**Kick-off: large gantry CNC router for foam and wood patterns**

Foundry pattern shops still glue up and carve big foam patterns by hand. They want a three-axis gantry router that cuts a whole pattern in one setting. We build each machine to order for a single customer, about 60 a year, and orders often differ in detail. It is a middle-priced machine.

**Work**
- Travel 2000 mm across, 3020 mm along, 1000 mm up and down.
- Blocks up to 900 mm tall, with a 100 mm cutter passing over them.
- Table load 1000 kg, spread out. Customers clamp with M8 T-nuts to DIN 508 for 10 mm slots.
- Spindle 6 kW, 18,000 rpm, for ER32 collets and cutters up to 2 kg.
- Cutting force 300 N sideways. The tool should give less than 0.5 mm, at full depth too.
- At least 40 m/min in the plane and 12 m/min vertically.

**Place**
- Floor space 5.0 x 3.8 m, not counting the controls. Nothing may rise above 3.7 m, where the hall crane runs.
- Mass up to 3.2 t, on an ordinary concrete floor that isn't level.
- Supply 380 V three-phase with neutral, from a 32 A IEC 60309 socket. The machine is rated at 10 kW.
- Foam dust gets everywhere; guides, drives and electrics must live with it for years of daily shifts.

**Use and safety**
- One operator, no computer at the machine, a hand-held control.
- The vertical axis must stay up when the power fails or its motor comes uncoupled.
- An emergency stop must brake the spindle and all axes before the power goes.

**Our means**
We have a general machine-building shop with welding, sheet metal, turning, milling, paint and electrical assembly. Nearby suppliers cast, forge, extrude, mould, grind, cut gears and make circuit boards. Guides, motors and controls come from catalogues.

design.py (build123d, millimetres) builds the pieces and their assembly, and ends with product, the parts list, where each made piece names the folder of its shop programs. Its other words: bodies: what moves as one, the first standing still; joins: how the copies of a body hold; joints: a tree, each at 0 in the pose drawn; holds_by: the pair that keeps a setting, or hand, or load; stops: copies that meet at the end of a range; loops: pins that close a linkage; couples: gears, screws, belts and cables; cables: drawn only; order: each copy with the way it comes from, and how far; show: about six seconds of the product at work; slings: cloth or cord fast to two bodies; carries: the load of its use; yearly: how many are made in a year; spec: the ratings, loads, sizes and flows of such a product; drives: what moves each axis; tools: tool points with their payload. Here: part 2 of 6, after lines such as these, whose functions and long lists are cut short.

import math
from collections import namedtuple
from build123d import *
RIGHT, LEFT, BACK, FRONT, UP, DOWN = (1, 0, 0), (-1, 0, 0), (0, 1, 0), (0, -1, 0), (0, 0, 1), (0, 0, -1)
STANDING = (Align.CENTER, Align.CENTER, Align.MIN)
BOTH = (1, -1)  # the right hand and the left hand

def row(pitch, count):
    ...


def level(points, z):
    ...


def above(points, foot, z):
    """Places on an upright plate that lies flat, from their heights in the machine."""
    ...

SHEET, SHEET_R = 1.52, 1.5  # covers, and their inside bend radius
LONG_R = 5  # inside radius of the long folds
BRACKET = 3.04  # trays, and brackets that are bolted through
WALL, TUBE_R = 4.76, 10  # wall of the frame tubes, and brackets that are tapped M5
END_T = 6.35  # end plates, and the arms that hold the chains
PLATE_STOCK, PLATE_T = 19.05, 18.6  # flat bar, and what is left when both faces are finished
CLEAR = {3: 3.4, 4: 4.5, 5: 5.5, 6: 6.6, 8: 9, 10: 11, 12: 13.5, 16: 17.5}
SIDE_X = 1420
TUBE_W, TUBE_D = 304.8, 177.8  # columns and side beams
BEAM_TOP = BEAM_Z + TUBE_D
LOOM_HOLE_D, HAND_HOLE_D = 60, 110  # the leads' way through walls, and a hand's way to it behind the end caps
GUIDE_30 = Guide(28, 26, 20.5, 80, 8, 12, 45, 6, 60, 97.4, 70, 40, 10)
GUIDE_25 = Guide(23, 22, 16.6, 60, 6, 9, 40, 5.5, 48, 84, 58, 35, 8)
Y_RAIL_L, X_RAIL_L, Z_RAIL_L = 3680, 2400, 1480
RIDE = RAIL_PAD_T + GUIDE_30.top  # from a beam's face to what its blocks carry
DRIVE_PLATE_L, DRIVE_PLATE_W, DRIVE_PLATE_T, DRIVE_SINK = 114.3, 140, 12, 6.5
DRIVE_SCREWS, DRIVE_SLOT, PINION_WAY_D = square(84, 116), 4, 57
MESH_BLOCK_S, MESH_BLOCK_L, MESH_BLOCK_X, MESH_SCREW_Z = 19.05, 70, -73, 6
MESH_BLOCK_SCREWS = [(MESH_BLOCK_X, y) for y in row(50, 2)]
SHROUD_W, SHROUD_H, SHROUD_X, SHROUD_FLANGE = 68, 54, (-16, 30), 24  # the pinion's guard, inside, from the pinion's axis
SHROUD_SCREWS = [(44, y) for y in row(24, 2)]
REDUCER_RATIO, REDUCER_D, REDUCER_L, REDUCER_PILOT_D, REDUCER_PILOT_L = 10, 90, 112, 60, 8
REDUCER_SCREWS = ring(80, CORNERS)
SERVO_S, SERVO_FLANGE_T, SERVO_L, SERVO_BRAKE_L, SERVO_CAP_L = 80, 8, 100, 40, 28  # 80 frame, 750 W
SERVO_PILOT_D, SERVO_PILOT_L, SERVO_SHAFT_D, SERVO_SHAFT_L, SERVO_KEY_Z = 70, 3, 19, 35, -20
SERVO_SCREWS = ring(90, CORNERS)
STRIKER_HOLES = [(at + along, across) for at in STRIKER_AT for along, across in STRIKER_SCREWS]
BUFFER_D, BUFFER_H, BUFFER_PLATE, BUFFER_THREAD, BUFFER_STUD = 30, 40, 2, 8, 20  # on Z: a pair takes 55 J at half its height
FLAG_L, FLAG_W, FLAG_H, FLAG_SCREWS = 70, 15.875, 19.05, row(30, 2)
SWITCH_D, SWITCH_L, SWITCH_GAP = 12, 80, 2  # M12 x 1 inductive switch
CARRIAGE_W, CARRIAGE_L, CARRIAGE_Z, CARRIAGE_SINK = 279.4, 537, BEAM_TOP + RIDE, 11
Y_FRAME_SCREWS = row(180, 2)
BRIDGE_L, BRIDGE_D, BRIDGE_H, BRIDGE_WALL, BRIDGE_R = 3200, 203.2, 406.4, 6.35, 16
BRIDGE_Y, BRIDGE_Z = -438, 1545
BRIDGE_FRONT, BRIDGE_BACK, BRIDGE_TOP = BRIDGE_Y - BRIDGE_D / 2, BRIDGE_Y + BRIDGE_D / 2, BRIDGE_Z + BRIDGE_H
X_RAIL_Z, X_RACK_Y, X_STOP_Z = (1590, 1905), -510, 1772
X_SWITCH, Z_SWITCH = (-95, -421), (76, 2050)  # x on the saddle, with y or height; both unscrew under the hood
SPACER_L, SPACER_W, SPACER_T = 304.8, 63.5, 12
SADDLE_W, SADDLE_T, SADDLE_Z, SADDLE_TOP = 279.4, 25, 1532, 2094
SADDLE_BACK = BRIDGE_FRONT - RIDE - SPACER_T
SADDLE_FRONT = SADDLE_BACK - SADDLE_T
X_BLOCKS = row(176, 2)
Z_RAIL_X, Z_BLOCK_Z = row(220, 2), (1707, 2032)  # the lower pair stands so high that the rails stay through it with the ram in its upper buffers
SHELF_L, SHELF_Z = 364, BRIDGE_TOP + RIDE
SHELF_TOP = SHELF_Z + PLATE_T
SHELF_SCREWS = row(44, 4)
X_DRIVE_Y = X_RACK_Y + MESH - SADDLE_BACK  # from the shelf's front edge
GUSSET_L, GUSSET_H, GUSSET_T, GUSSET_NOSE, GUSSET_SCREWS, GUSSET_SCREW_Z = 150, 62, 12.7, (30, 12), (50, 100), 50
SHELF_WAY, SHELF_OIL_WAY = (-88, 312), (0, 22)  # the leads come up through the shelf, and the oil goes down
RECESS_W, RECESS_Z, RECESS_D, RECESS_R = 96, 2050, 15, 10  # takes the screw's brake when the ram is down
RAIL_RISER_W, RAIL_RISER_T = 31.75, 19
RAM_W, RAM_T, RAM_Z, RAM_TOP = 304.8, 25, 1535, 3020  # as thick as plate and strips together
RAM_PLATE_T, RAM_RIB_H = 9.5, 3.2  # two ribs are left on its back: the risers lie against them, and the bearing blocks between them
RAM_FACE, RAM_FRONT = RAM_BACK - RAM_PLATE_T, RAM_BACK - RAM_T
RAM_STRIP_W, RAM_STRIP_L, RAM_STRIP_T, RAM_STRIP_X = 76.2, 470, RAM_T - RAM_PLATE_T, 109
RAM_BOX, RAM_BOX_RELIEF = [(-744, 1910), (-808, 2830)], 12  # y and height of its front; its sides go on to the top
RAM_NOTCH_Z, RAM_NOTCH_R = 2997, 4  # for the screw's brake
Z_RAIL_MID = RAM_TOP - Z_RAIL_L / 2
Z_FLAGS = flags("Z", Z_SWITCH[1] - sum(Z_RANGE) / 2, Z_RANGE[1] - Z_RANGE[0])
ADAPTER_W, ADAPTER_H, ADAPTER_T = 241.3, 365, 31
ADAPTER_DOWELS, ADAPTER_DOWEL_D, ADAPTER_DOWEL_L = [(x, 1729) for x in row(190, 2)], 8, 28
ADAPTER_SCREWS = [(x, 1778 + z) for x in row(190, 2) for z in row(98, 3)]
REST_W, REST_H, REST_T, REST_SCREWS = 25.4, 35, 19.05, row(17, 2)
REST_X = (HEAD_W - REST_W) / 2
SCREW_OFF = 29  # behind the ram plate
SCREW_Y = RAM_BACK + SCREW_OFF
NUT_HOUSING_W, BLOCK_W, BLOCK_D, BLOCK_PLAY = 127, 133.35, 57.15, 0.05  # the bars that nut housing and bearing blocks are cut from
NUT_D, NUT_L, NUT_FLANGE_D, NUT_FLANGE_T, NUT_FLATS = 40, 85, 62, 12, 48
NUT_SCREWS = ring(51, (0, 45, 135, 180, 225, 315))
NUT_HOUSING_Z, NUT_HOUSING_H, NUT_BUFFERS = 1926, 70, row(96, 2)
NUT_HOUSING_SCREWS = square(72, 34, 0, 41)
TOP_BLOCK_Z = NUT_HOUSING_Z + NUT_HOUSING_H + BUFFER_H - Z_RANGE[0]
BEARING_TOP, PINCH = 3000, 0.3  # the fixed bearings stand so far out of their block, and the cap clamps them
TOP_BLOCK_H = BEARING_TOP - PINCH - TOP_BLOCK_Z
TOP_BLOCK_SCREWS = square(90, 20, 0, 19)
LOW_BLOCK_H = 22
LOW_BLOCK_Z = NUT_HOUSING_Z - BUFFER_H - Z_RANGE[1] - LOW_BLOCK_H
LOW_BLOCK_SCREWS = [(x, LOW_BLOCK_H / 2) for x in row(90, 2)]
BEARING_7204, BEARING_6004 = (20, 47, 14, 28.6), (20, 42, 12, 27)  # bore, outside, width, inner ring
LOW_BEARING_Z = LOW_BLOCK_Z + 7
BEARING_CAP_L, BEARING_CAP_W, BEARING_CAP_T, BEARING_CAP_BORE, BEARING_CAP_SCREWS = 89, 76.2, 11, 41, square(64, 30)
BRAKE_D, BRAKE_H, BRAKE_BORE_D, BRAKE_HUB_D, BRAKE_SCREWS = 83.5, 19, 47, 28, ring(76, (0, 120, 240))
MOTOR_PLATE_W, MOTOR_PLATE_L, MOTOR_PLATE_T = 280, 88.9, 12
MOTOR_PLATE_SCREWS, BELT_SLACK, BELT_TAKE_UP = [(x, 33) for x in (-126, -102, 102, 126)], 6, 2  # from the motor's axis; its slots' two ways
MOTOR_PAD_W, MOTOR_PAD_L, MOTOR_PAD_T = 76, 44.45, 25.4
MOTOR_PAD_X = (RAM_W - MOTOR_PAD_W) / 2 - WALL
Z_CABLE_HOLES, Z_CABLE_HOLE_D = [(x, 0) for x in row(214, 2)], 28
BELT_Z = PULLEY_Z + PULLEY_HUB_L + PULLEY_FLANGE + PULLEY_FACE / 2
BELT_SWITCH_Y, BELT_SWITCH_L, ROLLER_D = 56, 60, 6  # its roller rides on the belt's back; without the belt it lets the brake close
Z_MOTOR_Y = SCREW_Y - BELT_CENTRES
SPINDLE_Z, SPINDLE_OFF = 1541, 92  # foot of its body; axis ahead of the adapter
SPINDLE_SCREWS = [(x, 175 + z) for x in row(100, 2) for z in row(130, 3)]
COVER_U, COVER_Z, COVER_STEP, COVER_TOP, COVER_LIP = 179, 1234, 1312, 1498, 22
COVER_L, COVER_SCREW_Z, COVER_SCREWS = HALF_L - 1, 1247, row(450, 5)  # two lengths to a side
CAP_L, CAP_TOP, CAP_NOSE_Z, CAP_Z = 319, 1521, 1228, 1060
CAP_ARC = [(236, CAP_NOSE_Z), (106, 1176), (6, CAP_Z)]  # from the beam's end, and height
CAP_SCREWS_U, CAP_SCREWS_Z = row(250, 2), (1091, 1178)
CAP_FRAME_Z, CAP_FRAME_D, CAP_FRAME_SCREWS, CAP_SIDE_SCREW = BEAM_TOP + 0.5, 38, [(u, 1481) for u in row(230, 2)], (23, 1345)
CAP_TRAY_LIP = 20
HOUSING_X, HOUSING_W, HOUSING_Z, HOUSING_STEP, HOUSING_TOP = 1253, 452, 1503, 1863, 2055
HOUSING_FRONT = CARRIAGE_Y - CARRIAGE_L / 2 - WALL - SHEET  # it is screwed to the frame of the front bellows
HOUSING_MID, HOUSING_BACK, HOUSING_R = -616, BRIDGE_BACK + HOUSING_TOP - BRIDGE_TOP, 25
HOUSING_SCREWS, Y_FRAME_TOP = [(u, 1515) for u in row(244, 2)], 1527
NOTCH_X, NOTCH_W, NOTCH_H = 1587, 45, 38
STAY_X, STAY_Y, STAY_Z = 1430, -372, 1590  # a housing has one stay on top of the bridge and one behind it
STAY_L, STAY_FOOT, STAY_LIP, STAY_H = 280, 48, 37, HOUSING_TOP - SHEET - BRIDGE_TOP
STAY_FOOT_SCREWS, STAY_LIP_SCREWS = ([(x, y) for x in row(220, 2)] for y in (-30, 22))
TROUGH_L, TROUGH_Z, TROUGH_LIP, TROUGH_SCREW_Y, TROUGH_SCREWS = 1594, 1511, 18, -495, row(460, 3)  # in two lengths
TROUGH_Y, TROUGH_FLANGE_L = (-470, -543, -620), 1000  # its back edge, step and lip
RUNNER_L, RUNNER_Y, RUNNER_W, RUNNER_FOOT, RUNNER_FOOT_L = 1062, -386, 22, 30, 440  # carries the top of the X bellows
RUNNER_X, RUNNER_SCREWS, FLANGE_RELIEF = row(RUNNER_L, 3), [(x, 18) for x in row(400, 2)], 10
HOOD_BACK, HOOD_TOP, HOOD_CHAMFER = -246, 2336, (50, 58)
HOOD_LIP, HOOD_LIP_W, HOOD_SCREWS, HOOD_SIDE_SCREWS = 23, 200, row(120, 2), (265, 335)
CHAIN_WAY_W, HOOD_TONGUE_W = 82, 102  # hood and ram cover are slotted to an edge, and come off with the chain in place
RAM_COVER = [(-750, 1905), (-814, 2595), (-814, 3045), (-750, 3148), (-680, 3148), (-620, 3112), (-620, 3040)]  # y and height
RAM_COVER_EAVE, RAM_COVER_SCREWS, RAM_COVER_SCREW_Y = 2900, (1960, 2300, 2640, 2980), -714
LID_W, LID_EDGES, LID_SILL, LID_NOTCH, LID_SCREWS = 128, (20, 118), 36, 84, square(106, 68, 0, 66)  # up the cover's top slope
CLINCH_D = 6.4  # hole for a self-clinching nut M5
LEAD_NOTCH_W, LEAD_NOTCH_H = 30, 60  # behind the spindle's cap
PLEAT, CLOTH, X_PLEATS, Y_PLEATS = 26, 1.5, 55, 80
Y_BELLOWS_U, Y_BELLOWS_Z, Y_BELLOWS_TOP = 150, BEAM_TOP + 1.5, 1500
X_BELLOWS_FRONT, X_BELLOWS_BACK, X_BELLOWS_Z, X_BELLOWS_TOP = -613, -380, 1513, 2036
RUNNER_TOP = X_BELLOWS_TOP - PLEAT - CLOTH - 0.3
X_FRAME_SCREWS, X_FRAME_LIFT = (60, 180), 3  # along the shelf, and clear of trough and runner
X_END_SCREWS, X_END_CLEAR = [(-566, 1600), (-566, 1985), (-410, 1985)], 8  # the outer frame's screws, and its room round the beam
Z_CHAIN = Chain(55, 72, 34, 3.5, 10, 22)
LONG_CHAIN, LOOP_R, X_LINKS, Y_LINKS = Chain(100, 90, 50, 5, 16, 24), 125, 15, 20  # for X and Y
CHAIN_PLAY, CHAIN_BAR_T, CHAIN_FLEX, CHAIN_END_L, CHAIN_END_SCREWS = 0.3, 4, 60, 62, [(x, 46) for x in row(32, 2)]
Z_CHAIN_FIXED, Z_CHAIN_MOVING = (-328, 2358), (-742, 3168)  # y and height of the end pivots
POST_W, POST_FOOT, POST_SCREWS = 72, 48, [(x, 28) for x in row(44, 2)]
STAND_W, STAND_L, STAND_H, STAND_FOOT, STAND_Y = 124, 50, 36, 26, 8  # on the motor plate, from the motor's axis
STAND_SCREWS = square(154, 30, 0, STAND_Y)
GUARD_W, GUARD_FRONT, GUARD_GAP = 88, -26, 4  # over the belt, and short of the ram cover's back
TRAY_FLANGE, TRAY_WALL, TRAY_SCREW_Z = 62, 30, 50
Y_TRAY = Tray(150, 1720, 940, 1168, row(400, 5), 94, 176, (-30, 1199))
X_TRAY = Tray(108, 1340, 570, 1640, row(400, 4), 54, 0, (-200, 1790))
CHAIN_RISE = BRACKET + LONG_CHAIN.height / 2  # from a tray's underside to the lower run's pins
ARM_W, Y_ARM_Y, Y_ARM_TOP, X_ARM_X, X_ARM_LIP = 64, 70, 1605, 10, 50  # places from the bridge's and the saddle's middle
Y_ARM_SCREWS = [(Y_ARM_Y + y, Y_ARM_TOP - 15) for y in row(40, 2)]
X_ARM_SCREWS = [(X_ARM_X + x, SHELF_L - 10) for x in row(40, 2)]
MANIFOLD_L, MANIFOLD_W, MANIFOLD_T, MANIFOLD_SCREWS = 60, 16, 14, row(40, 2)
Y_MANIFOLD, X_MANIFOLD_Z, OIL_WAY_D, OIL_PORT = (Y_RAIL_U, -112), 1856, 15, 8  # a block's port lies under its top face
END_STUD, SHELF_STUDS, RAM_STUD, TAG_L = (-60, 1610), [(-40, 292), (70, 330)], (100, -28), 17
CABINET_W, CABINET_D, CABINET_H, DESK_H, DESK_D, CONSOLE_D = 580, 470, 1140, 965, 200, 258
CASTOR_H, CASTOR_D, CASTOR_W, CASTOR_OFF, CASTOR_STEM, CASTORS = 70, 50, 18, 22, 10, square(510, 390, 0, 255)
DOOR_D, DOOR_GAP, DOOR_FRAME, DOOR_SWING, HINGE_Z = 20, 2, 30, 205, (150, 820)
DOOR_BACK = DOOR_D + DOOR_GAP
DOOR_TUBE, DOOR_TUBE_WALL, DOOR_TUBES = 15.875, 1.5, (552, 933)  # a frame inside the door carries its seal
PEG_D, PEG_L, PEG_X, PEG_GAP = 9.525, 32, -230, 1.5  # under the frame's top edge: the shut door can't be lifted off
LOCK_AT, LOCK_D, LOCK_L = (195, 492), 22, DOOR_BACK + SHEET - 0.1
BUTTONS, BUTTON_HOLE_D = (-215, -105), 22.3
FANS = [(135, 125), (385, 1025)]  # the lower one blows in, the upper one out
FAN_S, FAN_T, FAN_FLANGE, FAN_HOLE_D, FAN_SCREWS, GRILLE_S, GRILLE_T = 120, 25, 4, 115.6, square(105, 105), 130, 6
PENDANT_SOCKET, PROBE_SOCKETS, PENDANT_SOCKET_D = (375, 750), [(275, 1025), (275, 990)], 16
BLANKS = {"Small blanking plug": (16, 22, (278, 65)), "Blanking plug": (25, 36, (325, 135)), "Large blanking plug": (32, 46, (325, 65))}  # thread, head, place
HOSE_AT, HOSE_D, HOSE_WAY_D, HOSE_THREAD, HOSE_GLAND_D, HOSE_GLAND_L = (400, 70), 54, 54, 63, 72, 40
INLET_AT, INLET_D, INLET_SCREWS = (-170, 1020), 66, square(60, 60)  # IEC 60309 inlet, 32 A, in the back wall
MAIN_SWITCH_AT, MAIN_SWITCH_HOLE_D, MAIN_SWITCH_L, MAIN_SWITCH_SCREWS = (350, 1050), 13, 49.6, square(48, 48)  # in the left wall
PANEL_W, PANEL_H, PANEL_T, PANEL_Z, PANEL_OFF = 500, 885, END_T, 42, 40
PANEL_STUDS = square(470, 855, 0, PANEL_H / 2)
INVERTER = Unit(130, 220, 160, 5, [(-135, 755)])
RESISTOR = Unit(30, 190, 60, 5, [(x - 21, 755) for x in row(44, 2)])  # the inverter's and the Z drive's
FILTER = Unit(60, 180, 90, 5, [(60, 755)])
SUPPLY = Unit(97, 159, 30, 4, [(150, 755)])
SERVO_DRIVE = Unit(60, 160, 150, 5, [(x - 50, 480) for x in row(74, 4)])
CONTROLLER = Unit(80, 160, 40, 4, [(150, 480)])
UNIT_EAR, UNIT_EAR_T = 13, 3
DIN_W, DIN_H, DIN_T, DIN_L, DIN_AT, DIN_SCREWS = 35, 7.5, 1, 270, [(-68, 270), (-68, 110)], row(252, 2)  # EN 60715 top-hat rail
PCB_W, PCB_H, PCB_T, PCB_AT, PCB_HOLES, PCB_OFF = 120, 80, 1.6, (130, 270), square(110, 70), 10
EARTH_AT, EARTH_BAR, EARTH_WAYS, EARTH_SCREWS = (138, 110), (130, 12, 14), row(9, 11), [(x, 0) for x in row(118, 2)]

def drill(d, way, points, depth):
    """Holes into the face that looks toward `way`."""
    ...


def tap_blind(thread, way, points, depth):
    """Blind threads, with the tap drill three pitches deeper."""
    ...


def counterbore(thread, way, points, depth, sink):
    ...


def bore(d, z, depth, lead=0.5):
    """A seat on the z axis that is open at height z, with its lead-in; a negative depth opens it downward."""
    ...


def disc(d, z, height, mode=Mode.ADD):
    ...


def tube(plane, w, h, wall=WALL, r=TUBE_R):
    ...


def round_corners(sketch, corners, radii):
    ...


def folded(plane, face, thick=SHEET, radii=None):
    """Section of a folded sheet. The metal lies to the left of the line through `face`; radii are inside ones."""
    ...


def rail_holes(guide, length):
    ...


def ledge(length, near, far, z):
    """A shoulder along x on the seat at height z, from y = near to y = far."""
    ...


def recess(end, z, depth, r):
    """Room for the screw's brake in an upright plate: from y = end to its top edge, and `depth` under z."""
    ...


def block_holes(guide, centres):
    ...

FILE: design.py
def make_drive_plate():
    """Carries a reducer, and slides toward the rack at -x in its four slots."""
    with BuildPart() as plate:
        with BuildSketch():
            Rectangle(DRIVE_PLATE_L, DRIVE_PLATE_W)
            with Locations(*DRIVE_SCREWS):
                SlotCenterToCenter(DRIVE_SLOT, CLEAR[8], mode=Mode.SUBTRACT)
        extrude(amount=DRIVE_PLATE_T)
        bore(REDUCER_PILOT_D, DRIVE_PLATE_T, DRIVE_PLATE_T)
        counterbore(6, DOWN, level(REDUCER_SCREWS, 0), DRIVE_PLATE_T, DRIVE_SINK)
        tap_blind(6, LEFT, [(-DRIVE_PLATE_L / 2, 0, MESH_SCREW_Z)], 18)
    return plate.part


def make_mesh_block():
    with BuildPart() as block:
        Box(MESH_BLOCK_S, MESH_BLOCK_L, MESH_BLOCK_S, align=STANDING)
        drill(CLEAR[6], UP, [(0, y, MESH_BLOCK_S) for _, y in MESH_BLOCK_SCREWS], MESH_BLOCK_S)
        drill(CLEAR[6], LEFT, [(-MESH_BLOCK_S / 2, 0, MESH_SCREW_Z)], MESH_BLOCK_S)
    return block.part


# ======== Saddle and ram. Upright plates lie flat here: y is height above their lower edge, z points to the front.

X_BLOCK_SCREWS = block_holes(GUIDE_30, [(x, z) for x in X_BLOCKS for z in X_RAIL_Z])
Z_BLOCK_SCREWS = block_holes(GUIDE_25, [(x, z) for x in Z_RAIL_X for z in Z_BLOCK_Z])
SADDLE_SINKS = {  # screws that enter the saddle plate from the front: thread, length and counterbore
    (8, 35, 11): X_BLOCK_SCREWS + [(x, SHELF_Z + PLATE_T / 2) for x in SHELF_SCREWS],
    (8, 30, 9): [(x, X_STOP_Z + z) for x, z in STRIKER_HOLES],
    (6, 30, 7): [(x, SHELF_TOP + GUSSET_SCREW_Z) for x in Z_RAIL_X] + [(x, X_MANIFOLD_Z) for x in MANIFOLD_SCREWS]}
NUT_HOUSING_HOLES = [(x, NUT_HOUSING_Z + z) for x, z in NUT_HOUSING_SCREWS]
BEARING_BLOCK_HOLES = [(x, TOP_BLOCK_Z + z) for x, z in TOP_BLOCK_SCREWS] + [(x, LOW_BLOCK_Z + z) for x, z in LOW_BLOCK_SCREWS]
REST_Z = RAM_COVER[0][1] - REST_H / 2


def make_saddle_plate():
    with BuildPart() as plate:
        Box(SADDLE_W, SADDLE_TOP - SADDLE_Z, SADDLE_T, align=(Align.CENTER, Align.MIN, Align.MIN))
        for (thread, _, sink), holes in SADDLE_SINKS.items():
            counterbore(thread, UP, above(holes, SADDLE_Z, SADDLE_T), SADDLE_T, sink)
        counterbore(6, DOWN, above(Z_BLOCK_SCREWS, SADDLE_Z, 0), SADDLE_T, 7)
        counterbore(8, DOWN, above(NUT_HOUSING_HOLES, SADDLE_Z, 0), SADDLE_T, 9)
        recess(RECESS_Z - SADDLE_Z, SADDLE_T, RECESS_D, RECESS_R)
        drill(SWITCH_D, UP, above([Z_SWITCH], SADDLE_Z, SADDLE_T), SADDLE_T)
        drill(OIL_WAY_D, UP, above([(x, X_MANIFOLD_Z) for x in Z_RAIL_X], SADDLE_Z, SADDLE_T), SADDLE_T)
        tap_blind(5, BACK, [(x, SADDLE_TOP - SADDLE_Z, SADDLE_T / 2) for x in HOOD_SCREWS], 11)
    return plate.part


def make_block_spacer():
    """Makes room for the bellows between the X rails and the saddle plate."""
    with BuildPart() as spacer:
        Box(SPACER_L, SPACER_W, SPACER_T, align=STANDING)
        drill(CLEAR[8], UP, level(block_holes(GUIDE_30, [(x, 0) for x in X_BLOCKS]), SPACER_T), SPACER_T)
        for s in BOTH:
            tap_blind(5, (s, 0, 0), [(s * SPACER_L / 2, 0, SPACER_T / 2)], 11)
    return spacer.part


POST_Y = Z_CHAIN_FIXED[0] + Z_CHAIN.height / 2
SHELF_DRIVE_SCREWS = [(y, X_DRIVE_Y + x) for x, y in DRIVE_SCREWS]
SHELF_SWITCH = (X_SWITCH[0], X_SWITCH[1] - SADDLE_BACK)
SHELF_GUSSET_SCREWS = [(x, y) for x in Z_RAIL_X for y in GUSSET_SCREWS]


def make_shelf():
    """Reaches back over the bridge from the saddle plate at y = 0, and carries the X drive."""
    with BuildPart() as shelf:
        Box(SPACER_L, SHELF_L, PLATE_T, align=(Align.CENTER, Align.MIN, Align.MIN))
        drill(PINION_WAY_D, UP, [(0, X_DRIVE_Y, PLATE_T)], PLATE_T)
        drill(LOOM_HOLE_D, UP, level([SHELF_WAY], PLATE_T), PLATE_T)
        drill(OIL_WAY_D, UP, level([SHELF_OIL_WAY], PLATE_T), PLATE_T)
        drill(SWITCH_D, UP, level([SHELF_SWITCH], PLATE_T), PLATE_T)
        drill(8, UP, level(SHELF_DRIVE_SCREWS, PLATE_T), PLATE_T)
        drill(6, UP, [(y, X_DRIVE_Y + x, PLATE_T) for x, y in MESH_BLOCK_SCREWS], PLATE_T)
        drill(5, UP, [(y, X_DRIVE_Y + x, PLATE_T) for x, y in SHROUD_SCREWS], PLATE_T)
        drill(6, UP, [(x, POST_Y - SADDLE_BACK + y, PLATE_T) for x, y in POST_SCREWS], PLATE_T)
        drill(CLEAR[6], UP, level(X_ARM_SCREWS, PLATE_T), PLATE_T)
        drill(5, UP, level(SHELF_STUDS, PLATE_T), PLATE_T)
        counterbore(6, DOWN, level(SHELF_GUSSET_SCREWS, 0), PLATE_T, 7)
        tap_blind(8, FRONT, [(x, 0, PLATE_T / 2) for x in SHELF_SCREWS], 24)
        for s in BOTH:
            tap_blind(5, (s, 0, 0), [(s * SPACER_L / 2, y, PLATE_T / 2) for y in X_FRAME_SCREWS + HOOD_SIDE_SCREWS], 11)
    return shelf.part


def make_gusset():
    with BuildPart() as gusset:
        with BuildSketch():
            Polygon((0, 0), (GUSSET_L, 0), (GUSSET_L, GUSSET_NOSE[1]), (GUSSET_NOSE[0], GUSSET_H), (0, GUSSET_H), align=None)
        extrude(amount=GUSSET_T)
        tap_blind(6, LEFT, [(0, GUSSET_SCREW_Z, GUSSET_T / 2)], 15)
        tap_blind(6, FRONT, [(x, 0, GUSSET_T / 2) for x in GUSSET_SCREWS], 16)
    return gusset.part


RAM_RIB_X = (BLOCK_W / 2 + BLOCK_PLAY, Z_RAIL_X[1] - RAIL_RISER_W / 2)


def make_ram_plate():
    """The seats of risers and bearing blocks lie at z = 0, and are milled in one setting."""
    height, (inner, outer) = RAM_TOP - RAM_Z, RAM_RIB_X
    with BuildPart() as plate:
        Box(RAM_W, height, RAM_PLATE_T, align=(Align.CENTER, Align.MIN, Align.MIN))
        with GridLocations(inner + outer, 1, 2, 1):
            Box(outer - inner, height, RAM_RIB_H, align=(Align.CENTER, Align.MIN, Align.MAX))
        recess(RAM_NOTCH_Z - RAM_Z, RAM_PLATE_T, RAM_PLATE_T, RAM_NOTCH_R)
        drill(6, DOWN, above([(x, Z_RAIL_MID + z) for x in Z_RAIL_X for z in rail_holes(GUIDE_25, Z_RAIL_L)], RAM_Z, 0), RAM_PLATE_T)
        flag_screws = [(Z_SWITCH[0], flag + z) for flag in Z_FLAGS for z in FLAG_SCREWS]
        drill(5, DOWN, above(flag_screws, RAM_Z, -RAM_RIB_H), RAM_PLATE_T + RAM_RIB_H)
        drill(CLEAR[8], UP, above(BEARING_BLOCK_HOLES, RAM_Z, RAM_PLATE_T), RAM_PLATE_T)
    return plate.part


def make_ram_strip():
    """The right one as drawn; the left one is turned over."""
    def holes(d, points):
        drill(d, UP, above([(x - RAM_STRIP_X, z) for x, z in points if x > 0], RAM_Z, RAM_STRIP_T), RAM_STRIP_T)

    with BuildPart() as strip:
        Box(RAM_STRIP_W, RAM_STRIP_L, RAM_STRIP_T, align=(Align.CENTER, Align.MIN, Align.MIN))
        holes(10, ADAPTER_SCREWS)
        holes(ADAPTER_DOWEL_D, ADAPTER_DOWELS)
        holes(5, [(REST_X, REST_Z + z) for z in REST_SCREWS])
    return strip.part


def make_ram_box():
    """A channel that deepens toward the top. It stands as in the machine, with its origin on the plate's face at its lower end."""
    low, high = (Vector(0, y - RAM_FACE, z - RAM_BOX[0][1]) for y, z in RAM_BOX)
    web, half = Plane(low, x_dir=RIGHT, z_dir=high - low), RAM_W / 2
    height, deep = RAM_TOP - RAM_BOX[0][1], 2 * (RAM_FACE - RAM_BOX[1][0])
    with BuildPart() as box:
        extrude(folded(web, [(-half, deep), (-half, 0), (half, 0), (half, deep)], WALL), amount=height + deep, dir=web.z_dir)
        split(bisect_by=Plane.XZ)
        split(bisect_by=Plane.XY.offset(height), keep=Keep.BOTTOM)
        with Locations(web.offset((high - low).length)):  # room for the Z motor
            Box(RAM_W + 2, 2 * RAM_BOX_RELIEF, height, align=STANDING, mode=Mode.SUBTRACT)
        with Locations(web):
            Box(LEAD_NOTCH_W, 4 * WALL, 2 * LEAD_NOTCH_H, mode=Mode.SUBTRACT)
        for s in BOTH:
            drill(5, (s, 0, 0), [(s * half, RAM_COVER_SCREW_Y - RAM_FACE, z - RAM_BOX[0][1]) for z in RAM_COVER_SCREWS], WALL)
    return box.part


def make_motor_pad():
    """Welded into a top corner of the ram, against the plate at y = 0. The right one as drawn; the left one is turned over."""
    with BuildPart() as pad:
        Box(MOTOR_PAD_W, MOTOR_PAD_L, MOTOR_PAD_T, align=(Align.CENTER, Align.MAX, Align.CENTER))
        drill(8, UP, [(x - MOTOR_PAD_X, Z_MOTOR_Y + y - RAM_FACE, MOTOR_PAD_T / 2) for x, y in MOTOR_PLATE_SCREWS if x > 0], MOTOR_PAD_T)
    return pad.part


def make_rail_riser():
    with BuildPart() as riser:
        Box(Z_RAIL_L, RAIL_RISER_W, RAIL_RISER_T, align=STANDING)
        ledge(Z_RAIL_L, -GUIDE_25.width / 2, -RAIL_RISER_W / 2, RAIL_RISER_T)
        drill(CLEAR[6], UP, [(x, 0, RAIL_RISER_T) for x in rail_holes(GUIDE_25, Z_RAIL_L)], RAIL_RISER_T)
    return riser.part


def make_spindle_adapter():
    with BuildPart() as plate:
        Box(ADAPTER_W, ADAPTER_H, ADAPTER_T, align=(Align.CENTER, Align.MIN, Align.MIN))
        drill(CLEAR[10], UP, above(ADAPTER_SCREWS, RAM_Z, ADAPTER_T), ADAPTER_T)
        counterbore(8, DOWN, above(SPINDLE_SCREWS, RAM_Z - SPINDLE_Z, 0), ADAPTER_T, 10)
        drill(ADAPTER_DOWEL_D, DOWN, above(ADAPTER_DOWELS, RAM_Z, 0), ADAPTER_DOWEL_L / 2 + 4)
    return plate.part


def make_cover_rest():
    with BuildPart() as rest:
        Box(REST_W, REST_H, REST_T, align=STANDING)
        drill(CLEAR[5], UP, [(0, y, REST_T) for y in REST_SCREWS], REST_T)
        drill(9.5, UP, [(0, y, REST_T) for y in REST_SCREWS], 6)
    return rest.part


# The next four pieces stand as in the machine, round the ball screw's axis.

def make_nut_housing():
    """Its screws are tightened last, with the ram run down, so that the nut sets itself to the screw."""
    back = SADDLE_FRONT - SCREW_Y
    with BuildPart() as block:
        with Locations((0, back)):
            Box(NUT_HOUSING_W, BLOCK_D, NUT_HOUSING_H, align=(Align.CENTER, Align.MAX, Align.MIN))
        bore(NUT_D, NUT_HOUSING_H, NUT_HOUSING_H)
        tap_blind(6, UP, level(NUT_SCREWS, NUT_HOUSING_H), 16)
        tap_blind(BUFFER_THREAD, UP, [(x, 0, NUT_HOUSING_H) for x in NUT_BUFFERS], BUFFER_STUD + 2)
        tap_blind(BUFFER_THREAD, DOWN, [(x, 0, 0) for x in NUT_BUFFERS], BUFFER_STUD + 2)
        tap_blind(8, BACK, [(x, back, z) for x, z in NUT_HOUSING_SCREWS], 17)
    return block.part


def bearing_block(height, seat_d, seat_depth, way_d, screws):
    with BuildPart() as block:
        with Locations((0, -SCREW_OFF)):
            Box(BLOCK_W, BLOCK_D, height, align=(Align.CENTER, Align.MIN, Align.MIN))
        bore(seat_d, height, seat_depth)
        disc(way_d, 0, height, Mode.SUBTRACT)
        tap_blind(8, FRONT, [(x, -SCREW_OFF, z) for x, z in screws], 18)
    return block.part


def make_top_block():
    with BuildPart() as block:
        add(bearing_block(TOP_BLOCK_H, BEARING_7204[1], 2 * BEARING_7204[2] - PINCH, BEARING_CAP_BORE, TOP_BLOCK_SCREWS))
        tap_blind(6, UP, level(BEARING_CAP_SCREWS, TOP_BLOCK_H), 13)
    return block.part


def make_low_block():
    """The outer ring floats in its seat, 1 above the shoulder."""
    return bearing_block(LOW_BLOCK_H, BEARING_6004[1], LOW_BLOCK_Z + LOW_BLOCK_H - LOW_BEARING_Z + 1, 36, LOW_BLOCK_SCREWS)


def make_bearing_cap():
    """The ram's weight goes through it into the outer rings, and the screw's brake stands on it."""
    with BuildPart() as cap:
        Box(BEARING_CAP_L, BEARING_CAP_W, BEARING_CAP_T, align=STANDING)
        disc(BEARING_CAP_BORE, 0, BEARING_CAP_T, Mode.SUBTRACT)
        counterbore(6, UP, level(BEARING_CAP_SCREWS, BEARING_CAP_T), BEARING_CAP_T, 6.5)
        drill(4, UP, level(BRAKE_SCREWS, BEARING_CAP_T), BEARING_CAP_T)
    return cap.part


MOTOR_PLATE_SLOTS = [(x, y + (BELT_TAKE_UP - BELT_SLACK) / 2) for x, y in MOTOR_PLATE_SCREWS]


def make_motor_plate():
    """Round the Z motor's axis. It slides on the ram's two pads to tighten the belt."""
    with BuildPart() as plate:
        with BuildSketch():
            with Locations((0, -SERVO_S / 2)):
                Rectangle(MOTOR_PLATE_W, MOTOR_PLATE_L, align=(Align.CENTER, Align.MIN))
            with Locations(*MOTOR_PLATE_SLOTS):
                SlotCenterToCenter(BELT_SLACK + BELT_TAKE_UP, CLEAR[8], rotation=90, mode=Mode.SUBTRACT)
        extrude(amount=MOTOR_PLATE_T)
        bore(SERVO_PILOT_D, 0, -MOTOR_PLATE_T)
        drill(6, UP, level(SERVO_SCREWS, MOTOR_PLATE_T), MOTOR_PLATE_T)
        drill(5, UP, level([*STAND_SCREWS, RAM_STUD], MOTOR_PLATE_T), MOTOR_PLATE_T)
        drill(Z_CABLE_HOLE_D, UP, level(Z_CABLE_HOLES, MOTOR_PLATE_T), MOTOR_PLATE_T)
    return plate.part


# ======== Covers: a folded wrap between flat cheeks, TIG-welded along the edges, ground and powder-coated

def cheek(outline, corners, radii=None):
    """A flat side, whose corners follow the bends of its wrap."""
    with BuildPart() as side:
        with BuildSketch() as sketch:
            Polygon(*outline, align=None)
            round_corners(sketch, corners, radii or [SHEET_R + SHEET] * len(corners))
        extrude(amount=SHEET, dir=UP)
    return side.part


def shifted(points, x, y):
    return [(a - x, b - y) for a, b in points]


def make_side_cover():
    """x points away from the beam's side, and z up from the cover's lower edge."""
    out, step, top = COVER_U - TUBE_W / 2, COVER_STEP - COVER_Z, COVER_TOP - COVER_Z
    with BuildPart() as cover:
        face = [(SHEET, 0), (SHEET, step), (out, step), (out, top), (out - COVER_LIP, top)]
        extrude(folded(Plane.XZ, face, radii=[LONG_R] * 3), amount=COVER_L / 2, both=True)
        drill(CLEAR[5], RIGHT, [(SHEET, y, COVER_SCREW_Z - COVER_Z) for y in COVER_SCREWS], SHEET)
    return cover.part


# An end cap's y points away from the beam's end, and its z up from the cap's lowest edge.

def make_cap_hood():
    face = shifted([(CAP_L, CAP_NOSE_Z), (CAP_L, CAP_TOP), (0, CAP_TOP)], 0, CAP_Z)
    with BuildPart() as hood:
        extrude(folded(Plane.YZ, face), amount=COVER_U - SHEET, both=True)
        drill(CLEAR[5], BACK, [(u, CAP_L, z - CAP_Z) for u, z in CAP_FRAME_SCREWS], SHEET)
    return hood.part


def make_cap_bracket():
    face = shifted([(CAP_L - SHEET, CAP_NOSE_Z + SHEET), (0, CAP_NOSE_Z + SHEET), (0, CAP_Z)], 0, CAP_Z)
    with BuildPart() as bracket:
        extrude(folded(Plane.YZ, face), amount=COVER_U - SHEET, both=True)
        drill(CLEAR[5], BACK, [(u, SHEET, z - CAP_Z) for u in CAP_SCREWS_U for z in CAP_SCREWS_Z], SHEET)
    return bracket.part


def make_cap_tray():
    """Level with the beam's top: the folded end of a Y bellows slides on it."""
    face = shifted([(CAP_L - SHEET, BEAM_TOP), (0, BEAM_TOP), (0, BEAM_TOP - CAP_TRAY_LIP)], 0, CAP_Z)
    with BuildPart() as tray:
        extrude(folded(Plane.YZ, face), amount=COVER_U - SHEET, both=True)
    return tray.part


def make_cap_cheek():
    arc = shifted(CAP_ARC, 0, CAP_Z)
    corners = shifted([(0, CAP_Z), (0, CAP_TOP), (CAP_L, CAP_TOP), (CAP_L, CAP_NOSE_Z)], 0, CAP_Z)
    with BuildPart() as side:
        with BuildSketch() as sketch:
            with BuildLine():
                Polyline(arc[2], *corners, arc[0])
                ThreePointArc(*arc)
            make_face()
            round_corners(sketch, [corners[2]], [SHEET_R + SHEET])
        extrude(amount=SHEET, dir=UP)
        drill(CLEAR[5], UP, [(CAP_L - CAP_SIDE_SCREW[0], CAP_SIDE_SCREW[1] - CAP_Z, SHEET)], SHEET)
    return side.part


def make_cap_frame():
    """The end of a Y bellows is bonded to it; y = 0 lies against the inside of the cap's nose."""
    half = COVER_U - SHEET
    with BuildPart() as frame:
        face = [(half, -CAP_FRAME_D), (half, 0), (-half, 0), (-half, -CAP_FRAME_D)]
        extrude(folded(Plane.XY, face, WALL), amount=Y_BELLOWS_TOP + 5 - CAP_FRAME_Z, dir=UP)
        drill(5, BACK, [(u, 0, z - CAP_FRAME_Z) for u, z in CAP_FRAME_SCREWS], WALL)
        for s in BOTH:
            drill(5, (s, 0, 0), [(s * half, SHEET - CAP_SIDE_SCREW[0], CAP_SIDE_SCREW[1] - CAP_FRAME_Z)], WALL)
    return frame.part


def make_y_bellows_frame():
    """Screwed to an end of the carriage, whose underside is at y = 0; rail, rack and stops pass through its gate."""
    with BuildPart() as frame:
        with BuildSketch():
            with Locations((0, Y_BELLOWS_Z - CARRIAGE_Z)):
                Rectangle(2 * Y_BELLOWS_U + 4, Y_FRAME_TOP - Y_BELLOWS_Z, align=(Align.CENTER, Align.MIN))
            Rectangle(2 * (Y_BELLOWS_U - PLEAT - 2), 2 * RIDE, align=(Align.CENTER, Align.MAX), mode=Mode.SUBTRACT)
        extrude(amount=WALL)
        drill(CLEAR[5], UP, [(x, PLATE_T / 2, WALL) for x in Y_FRAME_SCREWS], WALL)
        drill(5, UP, above(HOUSING_SCREWS, CARRIAGE_Z, WALL), WALL)
    return frame.part


X_FRAME_HOLES = [(SPACER_T / 2, z) for z in X_RAIL_Z] + [(y, SHELF_Z + PLATE_T / 2) for y in X_FRAME_SCREWS]


def make_x_bellows_frame():
    """On a side of the saddle: x runs back from the saddle plate."""
    front, inner, under = X_BELLOWS_FRONT - 1, X_BELLOWS_FRONT + PLEAT + 2, X_BELLOWS_TOP - PLEAT - 3
    low, step, over = X_BELLOWS_Z + X_FRAME_LIFT, RUNNER_Y - RUNNER_W - X_FRAME_LIFT, RUNNER_TOP + X_FRAME_LIFT
    outline = [(front, low), (inner, low), (inner, under), (step, under), (step, over), (X_BELLOWS_BACK, over), (X_BELLOWS_BACK, X_BELLOWS_TOP),
               (front, X_BELLOWS_TOP)]
    with BuildPart() as frame:
        add(cheek(shifted(outline, SADDLE_BACK, X_BELLOWS_Z), []))
        drill(CLEAR[5], UP, above(X_FRAME_HOLES, X_BELLOWS_Z, SHEET), SHEET)
    return frame.part


def make_x_bellows_end():
    """The outer end of an X bellows is bonded to it, and it is screwed to the bridge's end; x runs back from the bellows' front."""
    inner, under = BRIDGE_FRONT - X_END_CLEAR, BRIDGE_TOP + X_END_CLEAR
    outline = [(X_BELLOWS_FRONT, X_BELLOWS_Z), (inner, X_BELLOWS_Z), (inner, under), (X_BELLOWS_BACK, under), (X_BELLOWS_BACK, X_BELLOWS_TOP),
               (X_BELLOWS_FRONT, X_BELLOWS_TOP)]
    with BuildPart() as frame:
        with BuildSketch():
            Polygon(*shifted(outline, X_BELLOWS_FRONT, X_BELLOWS_Z), align=None)
        extrude(amount=WALL)
        drill(5, UP, level(shifted(X_END_SCREWS, X_BELLOWS_FRONT, X_BELLOWS_Z), WALL), WALL)
    return frame.part

HOUSING_FACE = shifted([(HOUSING_BACK, HOUSING_Z), (HOUSING_BACK, HOUSING_TOP), (HOUSING_MID, HOUSING_TOP), (HOUSING_MID, HOUSING_STEP),
                        (HOUSING_FRONT, HOUSING_STEP), (HOUSING_FRONT, HOUSING_Z)], BRIDGE_Y, HOUSING_Z)


def housing(hand):
    """Covers a Y drive and the end of the bridge. Its open side is at x = 0."""
    with BuildPart() as wrap:
        section = folded(Plane.YZ, HOUSING_FACE, radii=[SHEET_R, SHEET_R, SHEET_R, HOUSING_R])
        extrude(section, amount=HOUSING_W - SHEET, dir=(hand, 0, 0))
        with Locations((hand * (NOTCH_X - HOUSING_X), HOUSING_FRONT - BRIDGE_Y, 0)):
            Box(NOTCH_W, 4 * SHEET, NOTCH_H, align=STANDING, mode=Mode.SUBTRACT)
        drill(CLEAR[5], FRONT, [(hand * (SIDE_X + u - HOUSING_X), HOUSING_FRONT - BRIDGE_Y, z - HOUSING_Z) for u, z in HOUSING_SCREWS], SHEET)
        for x, y in STAY_LIP_SCREWS:
            along = hand * (STAY_X + x - HOUSING_X)
            drill(CLEAR[5], UP, [(along, STAY_Y + y - BRIDGE_Y, HOUSING_TOP - HOUSING_Z)], SHEET)
            drill(CLEAR[5], BACK, [(along, HOUSING_BACK - BRIDGE_Y, STAY_Z - y - HOUSING_Z)], SHEET)
    return wrap.part


def make_right_housing():
    return housing(1)


def make_left_housing():
    return housing(-1)


def make_housing_cheek():
    return cheek(HOUSING_FACE, HOUSING_FACE[1:-1], [SHEET_R + SHEET, SHEET_R + SHEET, SHEET_R, HOUSING_R + SHEET])


def make_housing_stay():
    face = [(-STAY_FOOT, 0), (0, 0), (0, STAY_H - WALL), (STAY_LIP, STAY_H - WALL)]
    with BuildPart() as stay:
        extrude(folded(Plane.YZ, face, WALL), amount=STAY_L / 2, both=True)
        drill(CLEAR[5], UP, level(STAY_FOOT_SCREWS, WALL), WALL)
        drill(5, UP, level(STAY_LIP_SCREWS, STAY_H), WALL)
    return stay.part


def shorten_flange(length, kept, y):
    """Cuts a flange at z = 0 away, with its bend at y, but for the length `kept` in the middle."""
    with Locations(*[(s * (length + kept) / 2, y, 0) for s in BOTH]):
        Box(length, length, 2 * FLANGE_RELIEF, align=(Align.CENTER, Align.MIN, Align.CENTER), mode=Mode.SUBTRACT)


def make_bellows_rail():
    """On the bridge's top; the stiffeners of the X bellows slide on it, clear of the rack. Its ends pass over the housing's stay."""
    under = RUNNER_TOP - SHEET - BRIDGE_TOP
    with BuildPart() as rail:
        face = [(-RUNNER_W, under), (0, under), (0, 0), (RUNNER_FOOT, 0)]
        extrude(folded(Plane.YZ, face, radii=[LONG_R] * 2), amount=RUNNER_L / 2, both=True)
        shorten_flange(RUNNER_L, RUNNER_FOOT_L, -1)
        drill(CLEAR[5], UP, level(RUNNER_SCREWS, SHEET), SHEET)
    return rail.part


def make_bellows_trough():
    """Under the bridge's front edge; the lower edge of the X bellows slides on its floor, behind its lip. Its ends pass before the risers."""
    back, step, lip = TROUGH_Y
    floor = TROUGH_Z + SHEET
    face = shifted([(back, BRIDGE_Z), (step, BRIDGE_Z), (step, floor), (lip + SHEET, floor), (lip + SHEET, TROUGH_Z + TROUGH_LIP)],
                   TROUGH_SCREW_Y, BRIDGE_Z)
    with BuildPart() as trough:
        extrude(folded(Plane.YZ, face, radii=[LONG_R] * 3), amount=TROUGH_L / 2, both=True)
        shorten_flange(TROUGH_L, TROUGH_FLANGE_L, step - TROUGH_SCREW_Y - 1)
        drill(CLEAR[5], UP, [(x, 0, 0) for x in TROUGH_SCREWS], SHEET)
    return trough.part


HOOD_FACE = shifted([(HOOD_BACK, SHELF_Z), (HOOD_BACK, HOOD_TOP - HOOD_CHAMFER[1]), (HOOD_BACK - HOOD_CHAMFER[0], HOOD_TOP),
                     (SADDLE_BACK, HOOD_TOP)], SADDLE_BACK, SHELF_Z)


HOOD_LIP_Z = SADDLE_TOP + SHEET - SHELF_Z
CHAIN_WAY_Y = [Z_CHAIN_FIXED[0] + y - SADDLE_BACK for y in row(Z_CHAIN.height + 10, 2)]


def make_saddle_hood():
    """Covers the X drive, and is drawn off toward the rear. Origin as the shelf's."""
    top = HOOD_TOP - SHELF_Z
    with BuildPart() as hood:
        extrude(folded(Plane.YZ, [*HOOD_FACE[:-1], (SHEET + SHEET_R, top)]), amount=RAM_W / 2, both=True)
        with BuildSketch(Plane.XY.offset(top)):
            RectangleRounded(CHAIN_WAY_W, 2 * CHAIN_WAY_Y[1], 3)
        extrude(amount=-SHEET, mode=Mode.SUBTRACT)
    return hood.part


def make_hood_front():
    """Stays on the saddle plate's top edge. Its tongue lies over the hood's slot, up to the chain."""
    top = HOOD_TOP + SHEET - SHELF_Z
    with BuildPart() as front:
        extrude(folded(Plane.YZ, [(CHAIN_WAY_Y[0], top), (0, top), (0, HOOD_LIP_Z), (-HOOD_LIP, HOOD_LIP_Z)]), amount=RAM_W / 2, both=True)
        with Locations(*[(s * (width + RAM_W) / 2, 0, z) for s in BOTH for width, z in ((HOOD_LIP_W, HOOD_LIP_Z), (HOOD_TONGUE_W, top))]):
            Box(RAM_W, 2 * CHAIN_WAY_Y[1], 7, mode=Mode.SUBTRACT)
        with Locations((0, RECESS_D - SADDLE_T + 1, HOOD_LIP_Z)):
            Box(RECESS_W, HOOD_LIP, 7, align=(Align.CENTER, Align.MAX, Align.CENTER), mode=Mode.SUBTRACT)
        drill(CLEAR[5], UP, [(x, -SADDLE_T / 2, HOOD_LIP_Z) for x in HOOD_SCREWS], SHEET)
    return front.part


def make_hood_cheek():
    clear, over = X_BELLOWS_BACK + 2 - SADDLE_BACK, X_BELLOWS_TOP + 1 - SHELF_Z
    with BuildPart() as side:
        add(cheek([*HOOD_FACE, (0, over), (clear, over), (clear, 0)], HOOD_FACE[1:-1]))
        drill(CLEAR[5], UP, [(y, PLATE_T / 2, SHEET) for y in HOOD_SIDE_SCREWS], SHEET)
    return side.part


RAM_COVER_Z = RAM_COVER[0][1]
RAM_COVER_FACE = shifted(RAM_COVER[::-1], RAM_FRONT, RAM_COVER_Z)
BROW, CROWN = (Vector(0, *corner) for corner in shifted(RAM_COVER[2:4], RAM_FRONT, RAM_COVER_Z))
SLOPE = Plane(BROW, x_dir=RIGHT, z_dir=Vector(RIGHT).cross(CROWN - BROW))  # the cover's top slope, with y up it


def make_ram_cover():
    """Origin on the ram's front face, at the cover's lower edge. The Z chain's slot runs from its top slope out through its back."""
    with BuildPart() as cover:
        extrude(folded(Plane.YZ, RAM_COVER_FACE), amount=RAM_W / 2, both=True)
        with Locations(SLOPE.location * Pos(0, LID_SILL, 0)):
            Box(CHAIN_WAY_W, RAM_W, 10, align=(Align.CENTER, Align.MIN, Align.CENTER), mode=Mode.SUBTRACT)
        with Locations(CROWN - (0, 5, 0)):
            Box(CHAIN_WAY_W, RAM_W, RAM_W, align=(Align.CENTER, Align.MIN, Align.CENTER), mode=Mode.SUBTRACT)
        drill(CLINCH_D, SLOPE.z_dir, [SLOPE.from_local_coords(hole) for hole in level(LID_SCREWS, 0)], SHEET)
        hem = Vector(0, *RAM_COVER_FACE[-1])
        with Locations(Plane(hem, x_dir=RIGHT, z_dir=Vector(0, *RAM_COVER_FACE[-2]) - hem)):
            Box(LEAD_NOTCH_W, 10, 2 * LEAD_NOTCH_H, mode=Mode.SUBTRACT)
    return cover.part


def make_chain_lid():
    """On the ram cover's top slope: it shuts the slot under the chain, through which the leads' clamps are reached."""
    with BuildPart() as lid:
        with BuildSketch():
            with Locations((0, sum(LID_EDGES) / 2)):
                RectangleRounded(LID_W, LID_EDGES[1] - LID_EDGES[0], 3)
            with Locations((0, LID_NOTCH)):
                RectangleRounded(CHAIN_WAY_W - 4, LID_W, 3, align=(Align.CENTER, Align.MIN), mode=Mode.SUBTRACT)
        extrude(amount=SHEET)
        drill(CLEAR[5], UP, level(LID_SCREWS, SHEET), SHEET)
    return lid.part


def make_ram_cheek():
    edge, eave = RAM_T - 2, RAM_COVER_EAVE - RAM_COVER_Z
    with BuildPart() as side:
        add(cheek([(RAM_COVER_FACE[0][0], eave), *RAM_COVER_FACE[1:], (edge, 0), (edge, eave)], RAM_COVER_FACE[1:-1]))
        drill(CLEAR[5], UP, [(RAM_COVER_SCREW_Y - RAM_FRONT, z - RAM_COVER_Z, SHEET) for z in RAM_COVER_SCREWS], SHEET)
    return side.part


# ======== Brackets and trays for the cables

def make_chain_post():
    """Stands on the shelf and holds the Z chain's fixed end against its face at y = 0."""
    pivot = Z_CHAIN_FIXED[1] - SHELF_TOP
    with BuildPart() as post:
        extrude(folded(Plane.YZ, [(0, pivot - 30), (0, 0), (POST_FOOT, 0)], END_T), amount=POST_W / 2, both=True)
        drill(CLEAR[6], UP, level(POST_SCREWS, END_T), END_T)
        drill(5, FRONT, [(x, 0, pivot - z) for x, z in CHAIN_END_SCREWS], END_T)
    return post.part


def make_chain_stand():
    """Bridges the belt on the motor plate. Its tab holds the Z chain's moving end."""
    half, tab = STAND_W / 2, Z_CHAIN_MOVING[0] + Z_CHAIN.height / 2 - Z_MOTOR_Y
    pivot = Z_CHAIN_MOVING[1] - RAM_TOP - MOTOR_PLATE_T
    hat = [(half + STAND_FOOT, BRACKET), (half, BRACKET), (half, STAND_H), (-half, STAND_H), (-half, BRACKET), (-half - STAND_FOOT, BRACKET)]
    with BuildPart() as stand:
        extrude(folded(Plane.XZ.offset(-STAND_Y), hat, BRACKET), amount=STAND_L / 2, both=True)
        extrude(folded(Plane.YZ, [(tab, pivot - 30), (tab, STAND_H), (STAND_Y, STAND_H)], BRACKET), amount=POST_W / 2, both=True)
        drill(CLEAR[5], UP, level(STAND_SCREWS, BRACKET), BRACKET)
        drill(CLEAR[5], FRONT, [(x, tab, pivot - z) for x, z in CHAIN_END_SCREWS], BRACKET)
    return stand.part


def make_belt_guard():
    """Spot-welded under the chain stand. It keeps fingers and the dust that falls through the chain's way off belt and pulleys."""
    half, top, low, corner = GUARD_W / 2, STAND_H - BRACKET, 1, 2 * SHEET + SHEET_R
    start, back = GUARD_FRONT + corner, RAM_COVER[-1][0] - GUARD_GAP - Z_MOTOR_Y
    with BuildPart() as guard:
        extrude(folded(Plane.XZ.offset(-start), [(half, low), (half, top), (-half, top), (-half, low)]), amount=back - start, dir=BACK)
        extrude(folded(Plane.YZ, [(0, top), (GUARD_FRONT, top), (GUARD_FRONT, low)]), amount=half - corner, both=True)
        drill(SWITCH_D + 0.4, LEFT, [(-half, BELT_SWITCH_Y, BELT_Z - RAM_TOP - MOTOR_PLATE_T)], SHEET)
    return guard.part


def make_pinion_guard():
    """Hangs under the plate that carries a rack drive, open toward the rack at -x. Origin on the pinion's axis."""
    half, (mouth, back), corner = SHROUD_W / 2, SHROUD_X, 2 * SHEET + SHEET_R
    with BuildPart() as guard:
        extrude(folded(Plane.XY.offset(-SHROUD_H), [(mouth, half), (back, half), (back, -half), (mouth, -half)]), amount=SHROUD_H - corner, dir=UP)
        flange = [(back + SHEET, -SHROUD_H), (back + SHEET, -SHEET), (back + SHROUD_FLANGE, -SHEET)]
        extrude(folded(Plane.XZ, flange), amount=half - corner, both=True)
        drill(CLEAR[5], UP, level(SHROUD_SCREWS, 0), SHEET)
    return guard.part


def tray_holes(tray):
    """Where the chain's fixed end is screwed down."""
    return [(tray.pivot - back - tray.middle, tray.lane + y) for y, back in CHAIN_END_SCREWS]


def chain_tray(tray):
    """Screwed to a wall at y = 0."""
    with BuildPart() as pan:
        face = [(0, TRAY_FLANGE), (0, 0), (tray.width, 0), (tray.width, TRAY_WALL)]
        extrude(folded(Plane.YZ, face, BRACKET, [LONG_R] * 2), amount=tray.length / 2, both=True)
        drill(CLEAR[5], BACK, [(x, BRACKET, TRAY_SCREW_Z) for x in tray.screws], BRACKET)
        drill(CLEAR[5], UP, level(tray_holes(tray), BRACKET), BRACKET)
    return pan.part


def make_y_tray():
    return chain_tray(Y_TRAY)


def make_x_tray():
    return chain_tray(X_TRAY)


# Each arm has the moving end of its chain on a foot, whose top is at z = 0, with the chain's middle over y = 0.

def arm_z(tray):
    return tray.z + CHAIN_RISE + 2 * LOOP_R - LONG_CHAIN.height / 2


ARM_OUT = LONG_CHAIN.width / 2 + 4
ARM_HOLES = [(0, y, 0) for y, _ in CHAIN_END_SCREWS]
Y_ARM_WALL = BRIDGE_L / 2 + END_T - SIDE_X - TUBE_W / 2 - Y_TRAY.lane
X_ARM_LANE = BRIDGE_BACK + X_TRAY.lane - SADDLE_BACK


def make_y_chain_arm():
    with BuildPart() as arm:
        face = [(Y_ARM_WALL, Y_ARM_TOP - arm_z(Y_TRAY)), (Y_ARM_WALL, -END_T), (ARM_OUT, -END_T)]
        extrude(folded(Plane.YZ, face, END_T), amount=ARM_W / 2, both=True)
        drill(CLEAR[6], FRONT, [(y - Y_ARM_Y, Y_ARM_WALL, z - arm_z(Y_TRAY)) for y, z in Y_ARM_SCREWS], END_T)
        drill(5, UP, ARM_HOLES, END_T)
    return arm.part


def make_x_chain_arm():
    top, web = SHELF_Z - arm_z(X_TRAY), ARM_OUT + 2 * END_T
    with BuildPart() as arm:
        face = [(-28, -END_T), (web, -END_T), (web, top), (web - X_ARM_LIP, top)]
        extrude(folded(Plane.YZ, face, END_T), amount=ARM_W / 2, both=True)
        drill(6, UP, [(x - X_ARM_X, y - X_ARM_LANE, top) for x, y in X_ARM_SCREWS], END_T)
        drill(5, UP, ARM_HOLES, END_T)
    return arm.part


# ======== Cabinet

CABINET_FACE = [(CABINET_D, 0), (CABINET_D, CABINET_H), (CONSOLE_D, CABINET_H), (DESK_D, DESK_H), (DOOR_BACK, DESK_H)]
CABINET_IN = CABINET_W / 2 - SHEET
CONSOLE = Plane((0, (DESK_D + CONSOLE_D) / 2, (DESK_H + CABINET_H) / 2), x_dir=RIGHT, z_dir=(0, DESK_H - CABINET_H, CONSOLE_D - DESK_D))


def make_cabinet_shell():
    """Back, top, console and desk."""
    with BuildPart() as shell:
        extrude(folded(Plane.YZ, CABINET_FACE), amount=CABINET_IN, both=True)
        drill(BUTTON_HOLE_D, CONSOLE.z_dir, [CONSOLE.from_local_coords((x, 0, 0)) for x in BUTTONS], SHEET)
        drill(CLEAR[6], BACK, [(x, CABINET_D, PANEL_Z + z) for x, z in PANEL_STUDS], SHEET)
        drill(INLET_D, BACK, [(INLET_AT[0], CABINET_D, INLET_AT[1])], SHEET)
        drill(CLEAR[5], BACK, [(INLET_AT[0] + x, CABINET_D, INLET_AT[1] + z) for x, z in INLET_SCREWS], SHEET)
    return shell.part


def cabinet_side():
    return cheek([*CABINET_FACE, (DOOR_BACK, 0)], CABINET_FACE[1:-1], [SHEET_R + SHEET, SHEET_R + SHEET, SHEET_R])


def make_cabinet_left_side():
    with BuildPart() as side:
        add(cabinet_side())
        drill(MAIN_SWITCH_HOLE_D, UP, level([MAIN_SWITCH_AT], SHEET), SHEET)
        drill(CLEAR[4], UP, [(MAIN_SWITCH_AT[0] + y, MAIN_SWITCH_AT[1] + z, SHEET) for y, z in MAIN_SWITCH_SCREWS], SHEET)
    return side.part


def make_cabinet_right_side():
    with BuildPart() as side:
        add(cabinet_side())
        drill(FAN_HOLE_D, UP, level(FANS, SHEET), SHEET)
        drill(CLEAR[4], UP, [(y + a, z + b, SHEET) for y, z in FANS for a, b in FAN_SCREWS], SHEET)
        for d, places in ((PENDANT_SOCKET_D, [PENDANT_SOCKET, *PROBE_SOCKETS]), (HOSE_THREAD, [HOSE_AT]), *[(d, [at]) for d, _, at in BLANKS.values()]):
            drill(d + 0.4, UP, level(places, SHEET), SHEET)
    return side.part


def make_cabinet_front():
    with BuildPart() as front:
        with BuildSketch():
            Rectangle(2 * CABINET_IN, DESK_H - SHEET, align=(Align.CENTER, Align.MIN))
            with Locations((0, DESK_H / 2)):
                RectangleRounded(CABINET_W - 2 * DOOR_FRAME, DESK_H - 2 * DOOR_FRAME, 5, mode=Mode.SUBTRACT)
        extrude(amount=SHEET)
    return front.part


def make_cabinet_floor():
    with BuildPart() as floor:
        with Locations((0, DOOR_BACK + SHEET)):
            Box(2 * CABINET_IN, CABINET_D - DOOR_BACK - 2 * SHEET, BRACKET, align=(Align.CENTER, Align.MIN, Align.MIN))
        drill(CLEAR[CASTOR_STEM], UP, level(CASTORS, BRACKET), BRACKET)
    return floor.part


def make_cabinet_door():
    """A pan with open corners."""
    half, low, top, corner = CABINET_W / 2, DOOR_GAP, DESK_H - DOOR_GAP, 2 * SHEET + SHEET_R
    with BuildPart() as door:
        across = folded(Plane.XY.offset(DESK_H / 2), [(-half, DOOR_D), (-half, 0), (half, 0), (half, DOOR_D)])
        extrude(across, amount=(top - low) / 2 - corner, both=True)
        extrude(folded(Plane.YZ, [(DOOR_D, top), (0, top), (0, low), (DOOR_D, low)]), amount=half - corner, both=True)
        drill(LOCK_D + 0.4, FRONT, [(LOCK_AT[0], 0, LOCK_AT[1])], SHEET)
    return door.part


def door_tube(length):
    with BuildPart() as member:
        extrude(tube(Plane.YZ, DOOR_TUBE, DOOR_TUBE, DOOR_TUBE_WALL, DOOR_TUBE_WALL + 0.5), amount=length / 2, both=True)
    return member.part


def make_door_rail():
    return door_tube(DOOR_TUBES[0] - DOOR_TUBE)


def make_door_stile():
    return door_tube(DOOR_TUBES[1] + DOOR_TUBE)


def make_door_peg():
    with BuildPart() as peg:
        disc(PEG_D, 0, PEG_L)
    return peg.part


UNITS = {"Inverter": INVERTER, "Braking resistor": RESISTOR, "Mains filter": FILTER, "Power supply": SUPPLY, "Servo drive": SERVO_DRIVE,
         "Controller": CONTROLLER}


def ears(unit, x=0, y=0):
    return [(x, y + h) for h in row(unit.h + UNIT_EAR, 2)]


def make_mounting_plate():
    with BuildPart() as plate:
        with BuildSketch():
            RectangleRounded(PANEL_W, PANEL_H, 4, align=(Align.CENTER, Align.MIN))
        extrude(amount=PANEL_T)
        drill(CLEAR[6], UP, level(PANEL_STUDS, PANEL_T), PANEL_T)
        for unit in UNITS.values():
            drill(unit.screw, UP, level([hole for place in unit.places for hole in ears(unit, *place)], PANEL_T), PANEL_T)
        drill(5, UP, [(x + a, y, PANEL_T) for x, y in DIN_AT for a in DIN_SCREWS], PANEL_T)
        drill(5, UP, [(EARTH_AT[0] + x, EARTH_AT[1], PANEL_T) for x, _ in EARTH_SCREWS], PANEL_T)
        drill(3, UP, [(PCB_AT[0] + x, PCB_AT[1] + y, PANEL_T) for x, y in PCB_HOLES], PANEL_T)
    return plate.part


def make_interface_board():
    """Takes the four proximity switches, and its relay feeds the two Z brakes."""
    with BuildPart() as board:
        Box(PCB_W, PCB_H, PCB_T, align=STANDING)
        drill(3.2, UP, level(PCB_HOLES, PCB_T), PCB_T)
    return board.part


# ======== Bought: fasteners, at ISO sizes

HEADS = {  # across, height, key
    "ISO4762": {3: (5.5, 3, 2.5), 4: (7, 4, 3), 5: (8.5, 5, 4), 6: (10, 6, 5), 8: (13, 8, 6), 10: (16, 10, 8), 12: (18, 12, 10)},
    "ISO7380": {4: (7.6, 2.2, 2.5), 5: (9.5, 2.75, 3), 6: (10.5, 3.3, 4)},
    "ISO4017": {16: (24, 10, 0)}}
SCREW_KINDS = {"Cap screw": "ISO4762", "Button screw": "ISO7380", "Bolt": "ISO4017"}


def hexagon(flats, z, height, mode=Mode.ADD):
    with BuildSketch(Plane.XY.offset(z)) as section:
        RegularPolygon(flats / 2, 6, major_radius=False)
    extrude(section.sketch, amount=height, mode=mode)
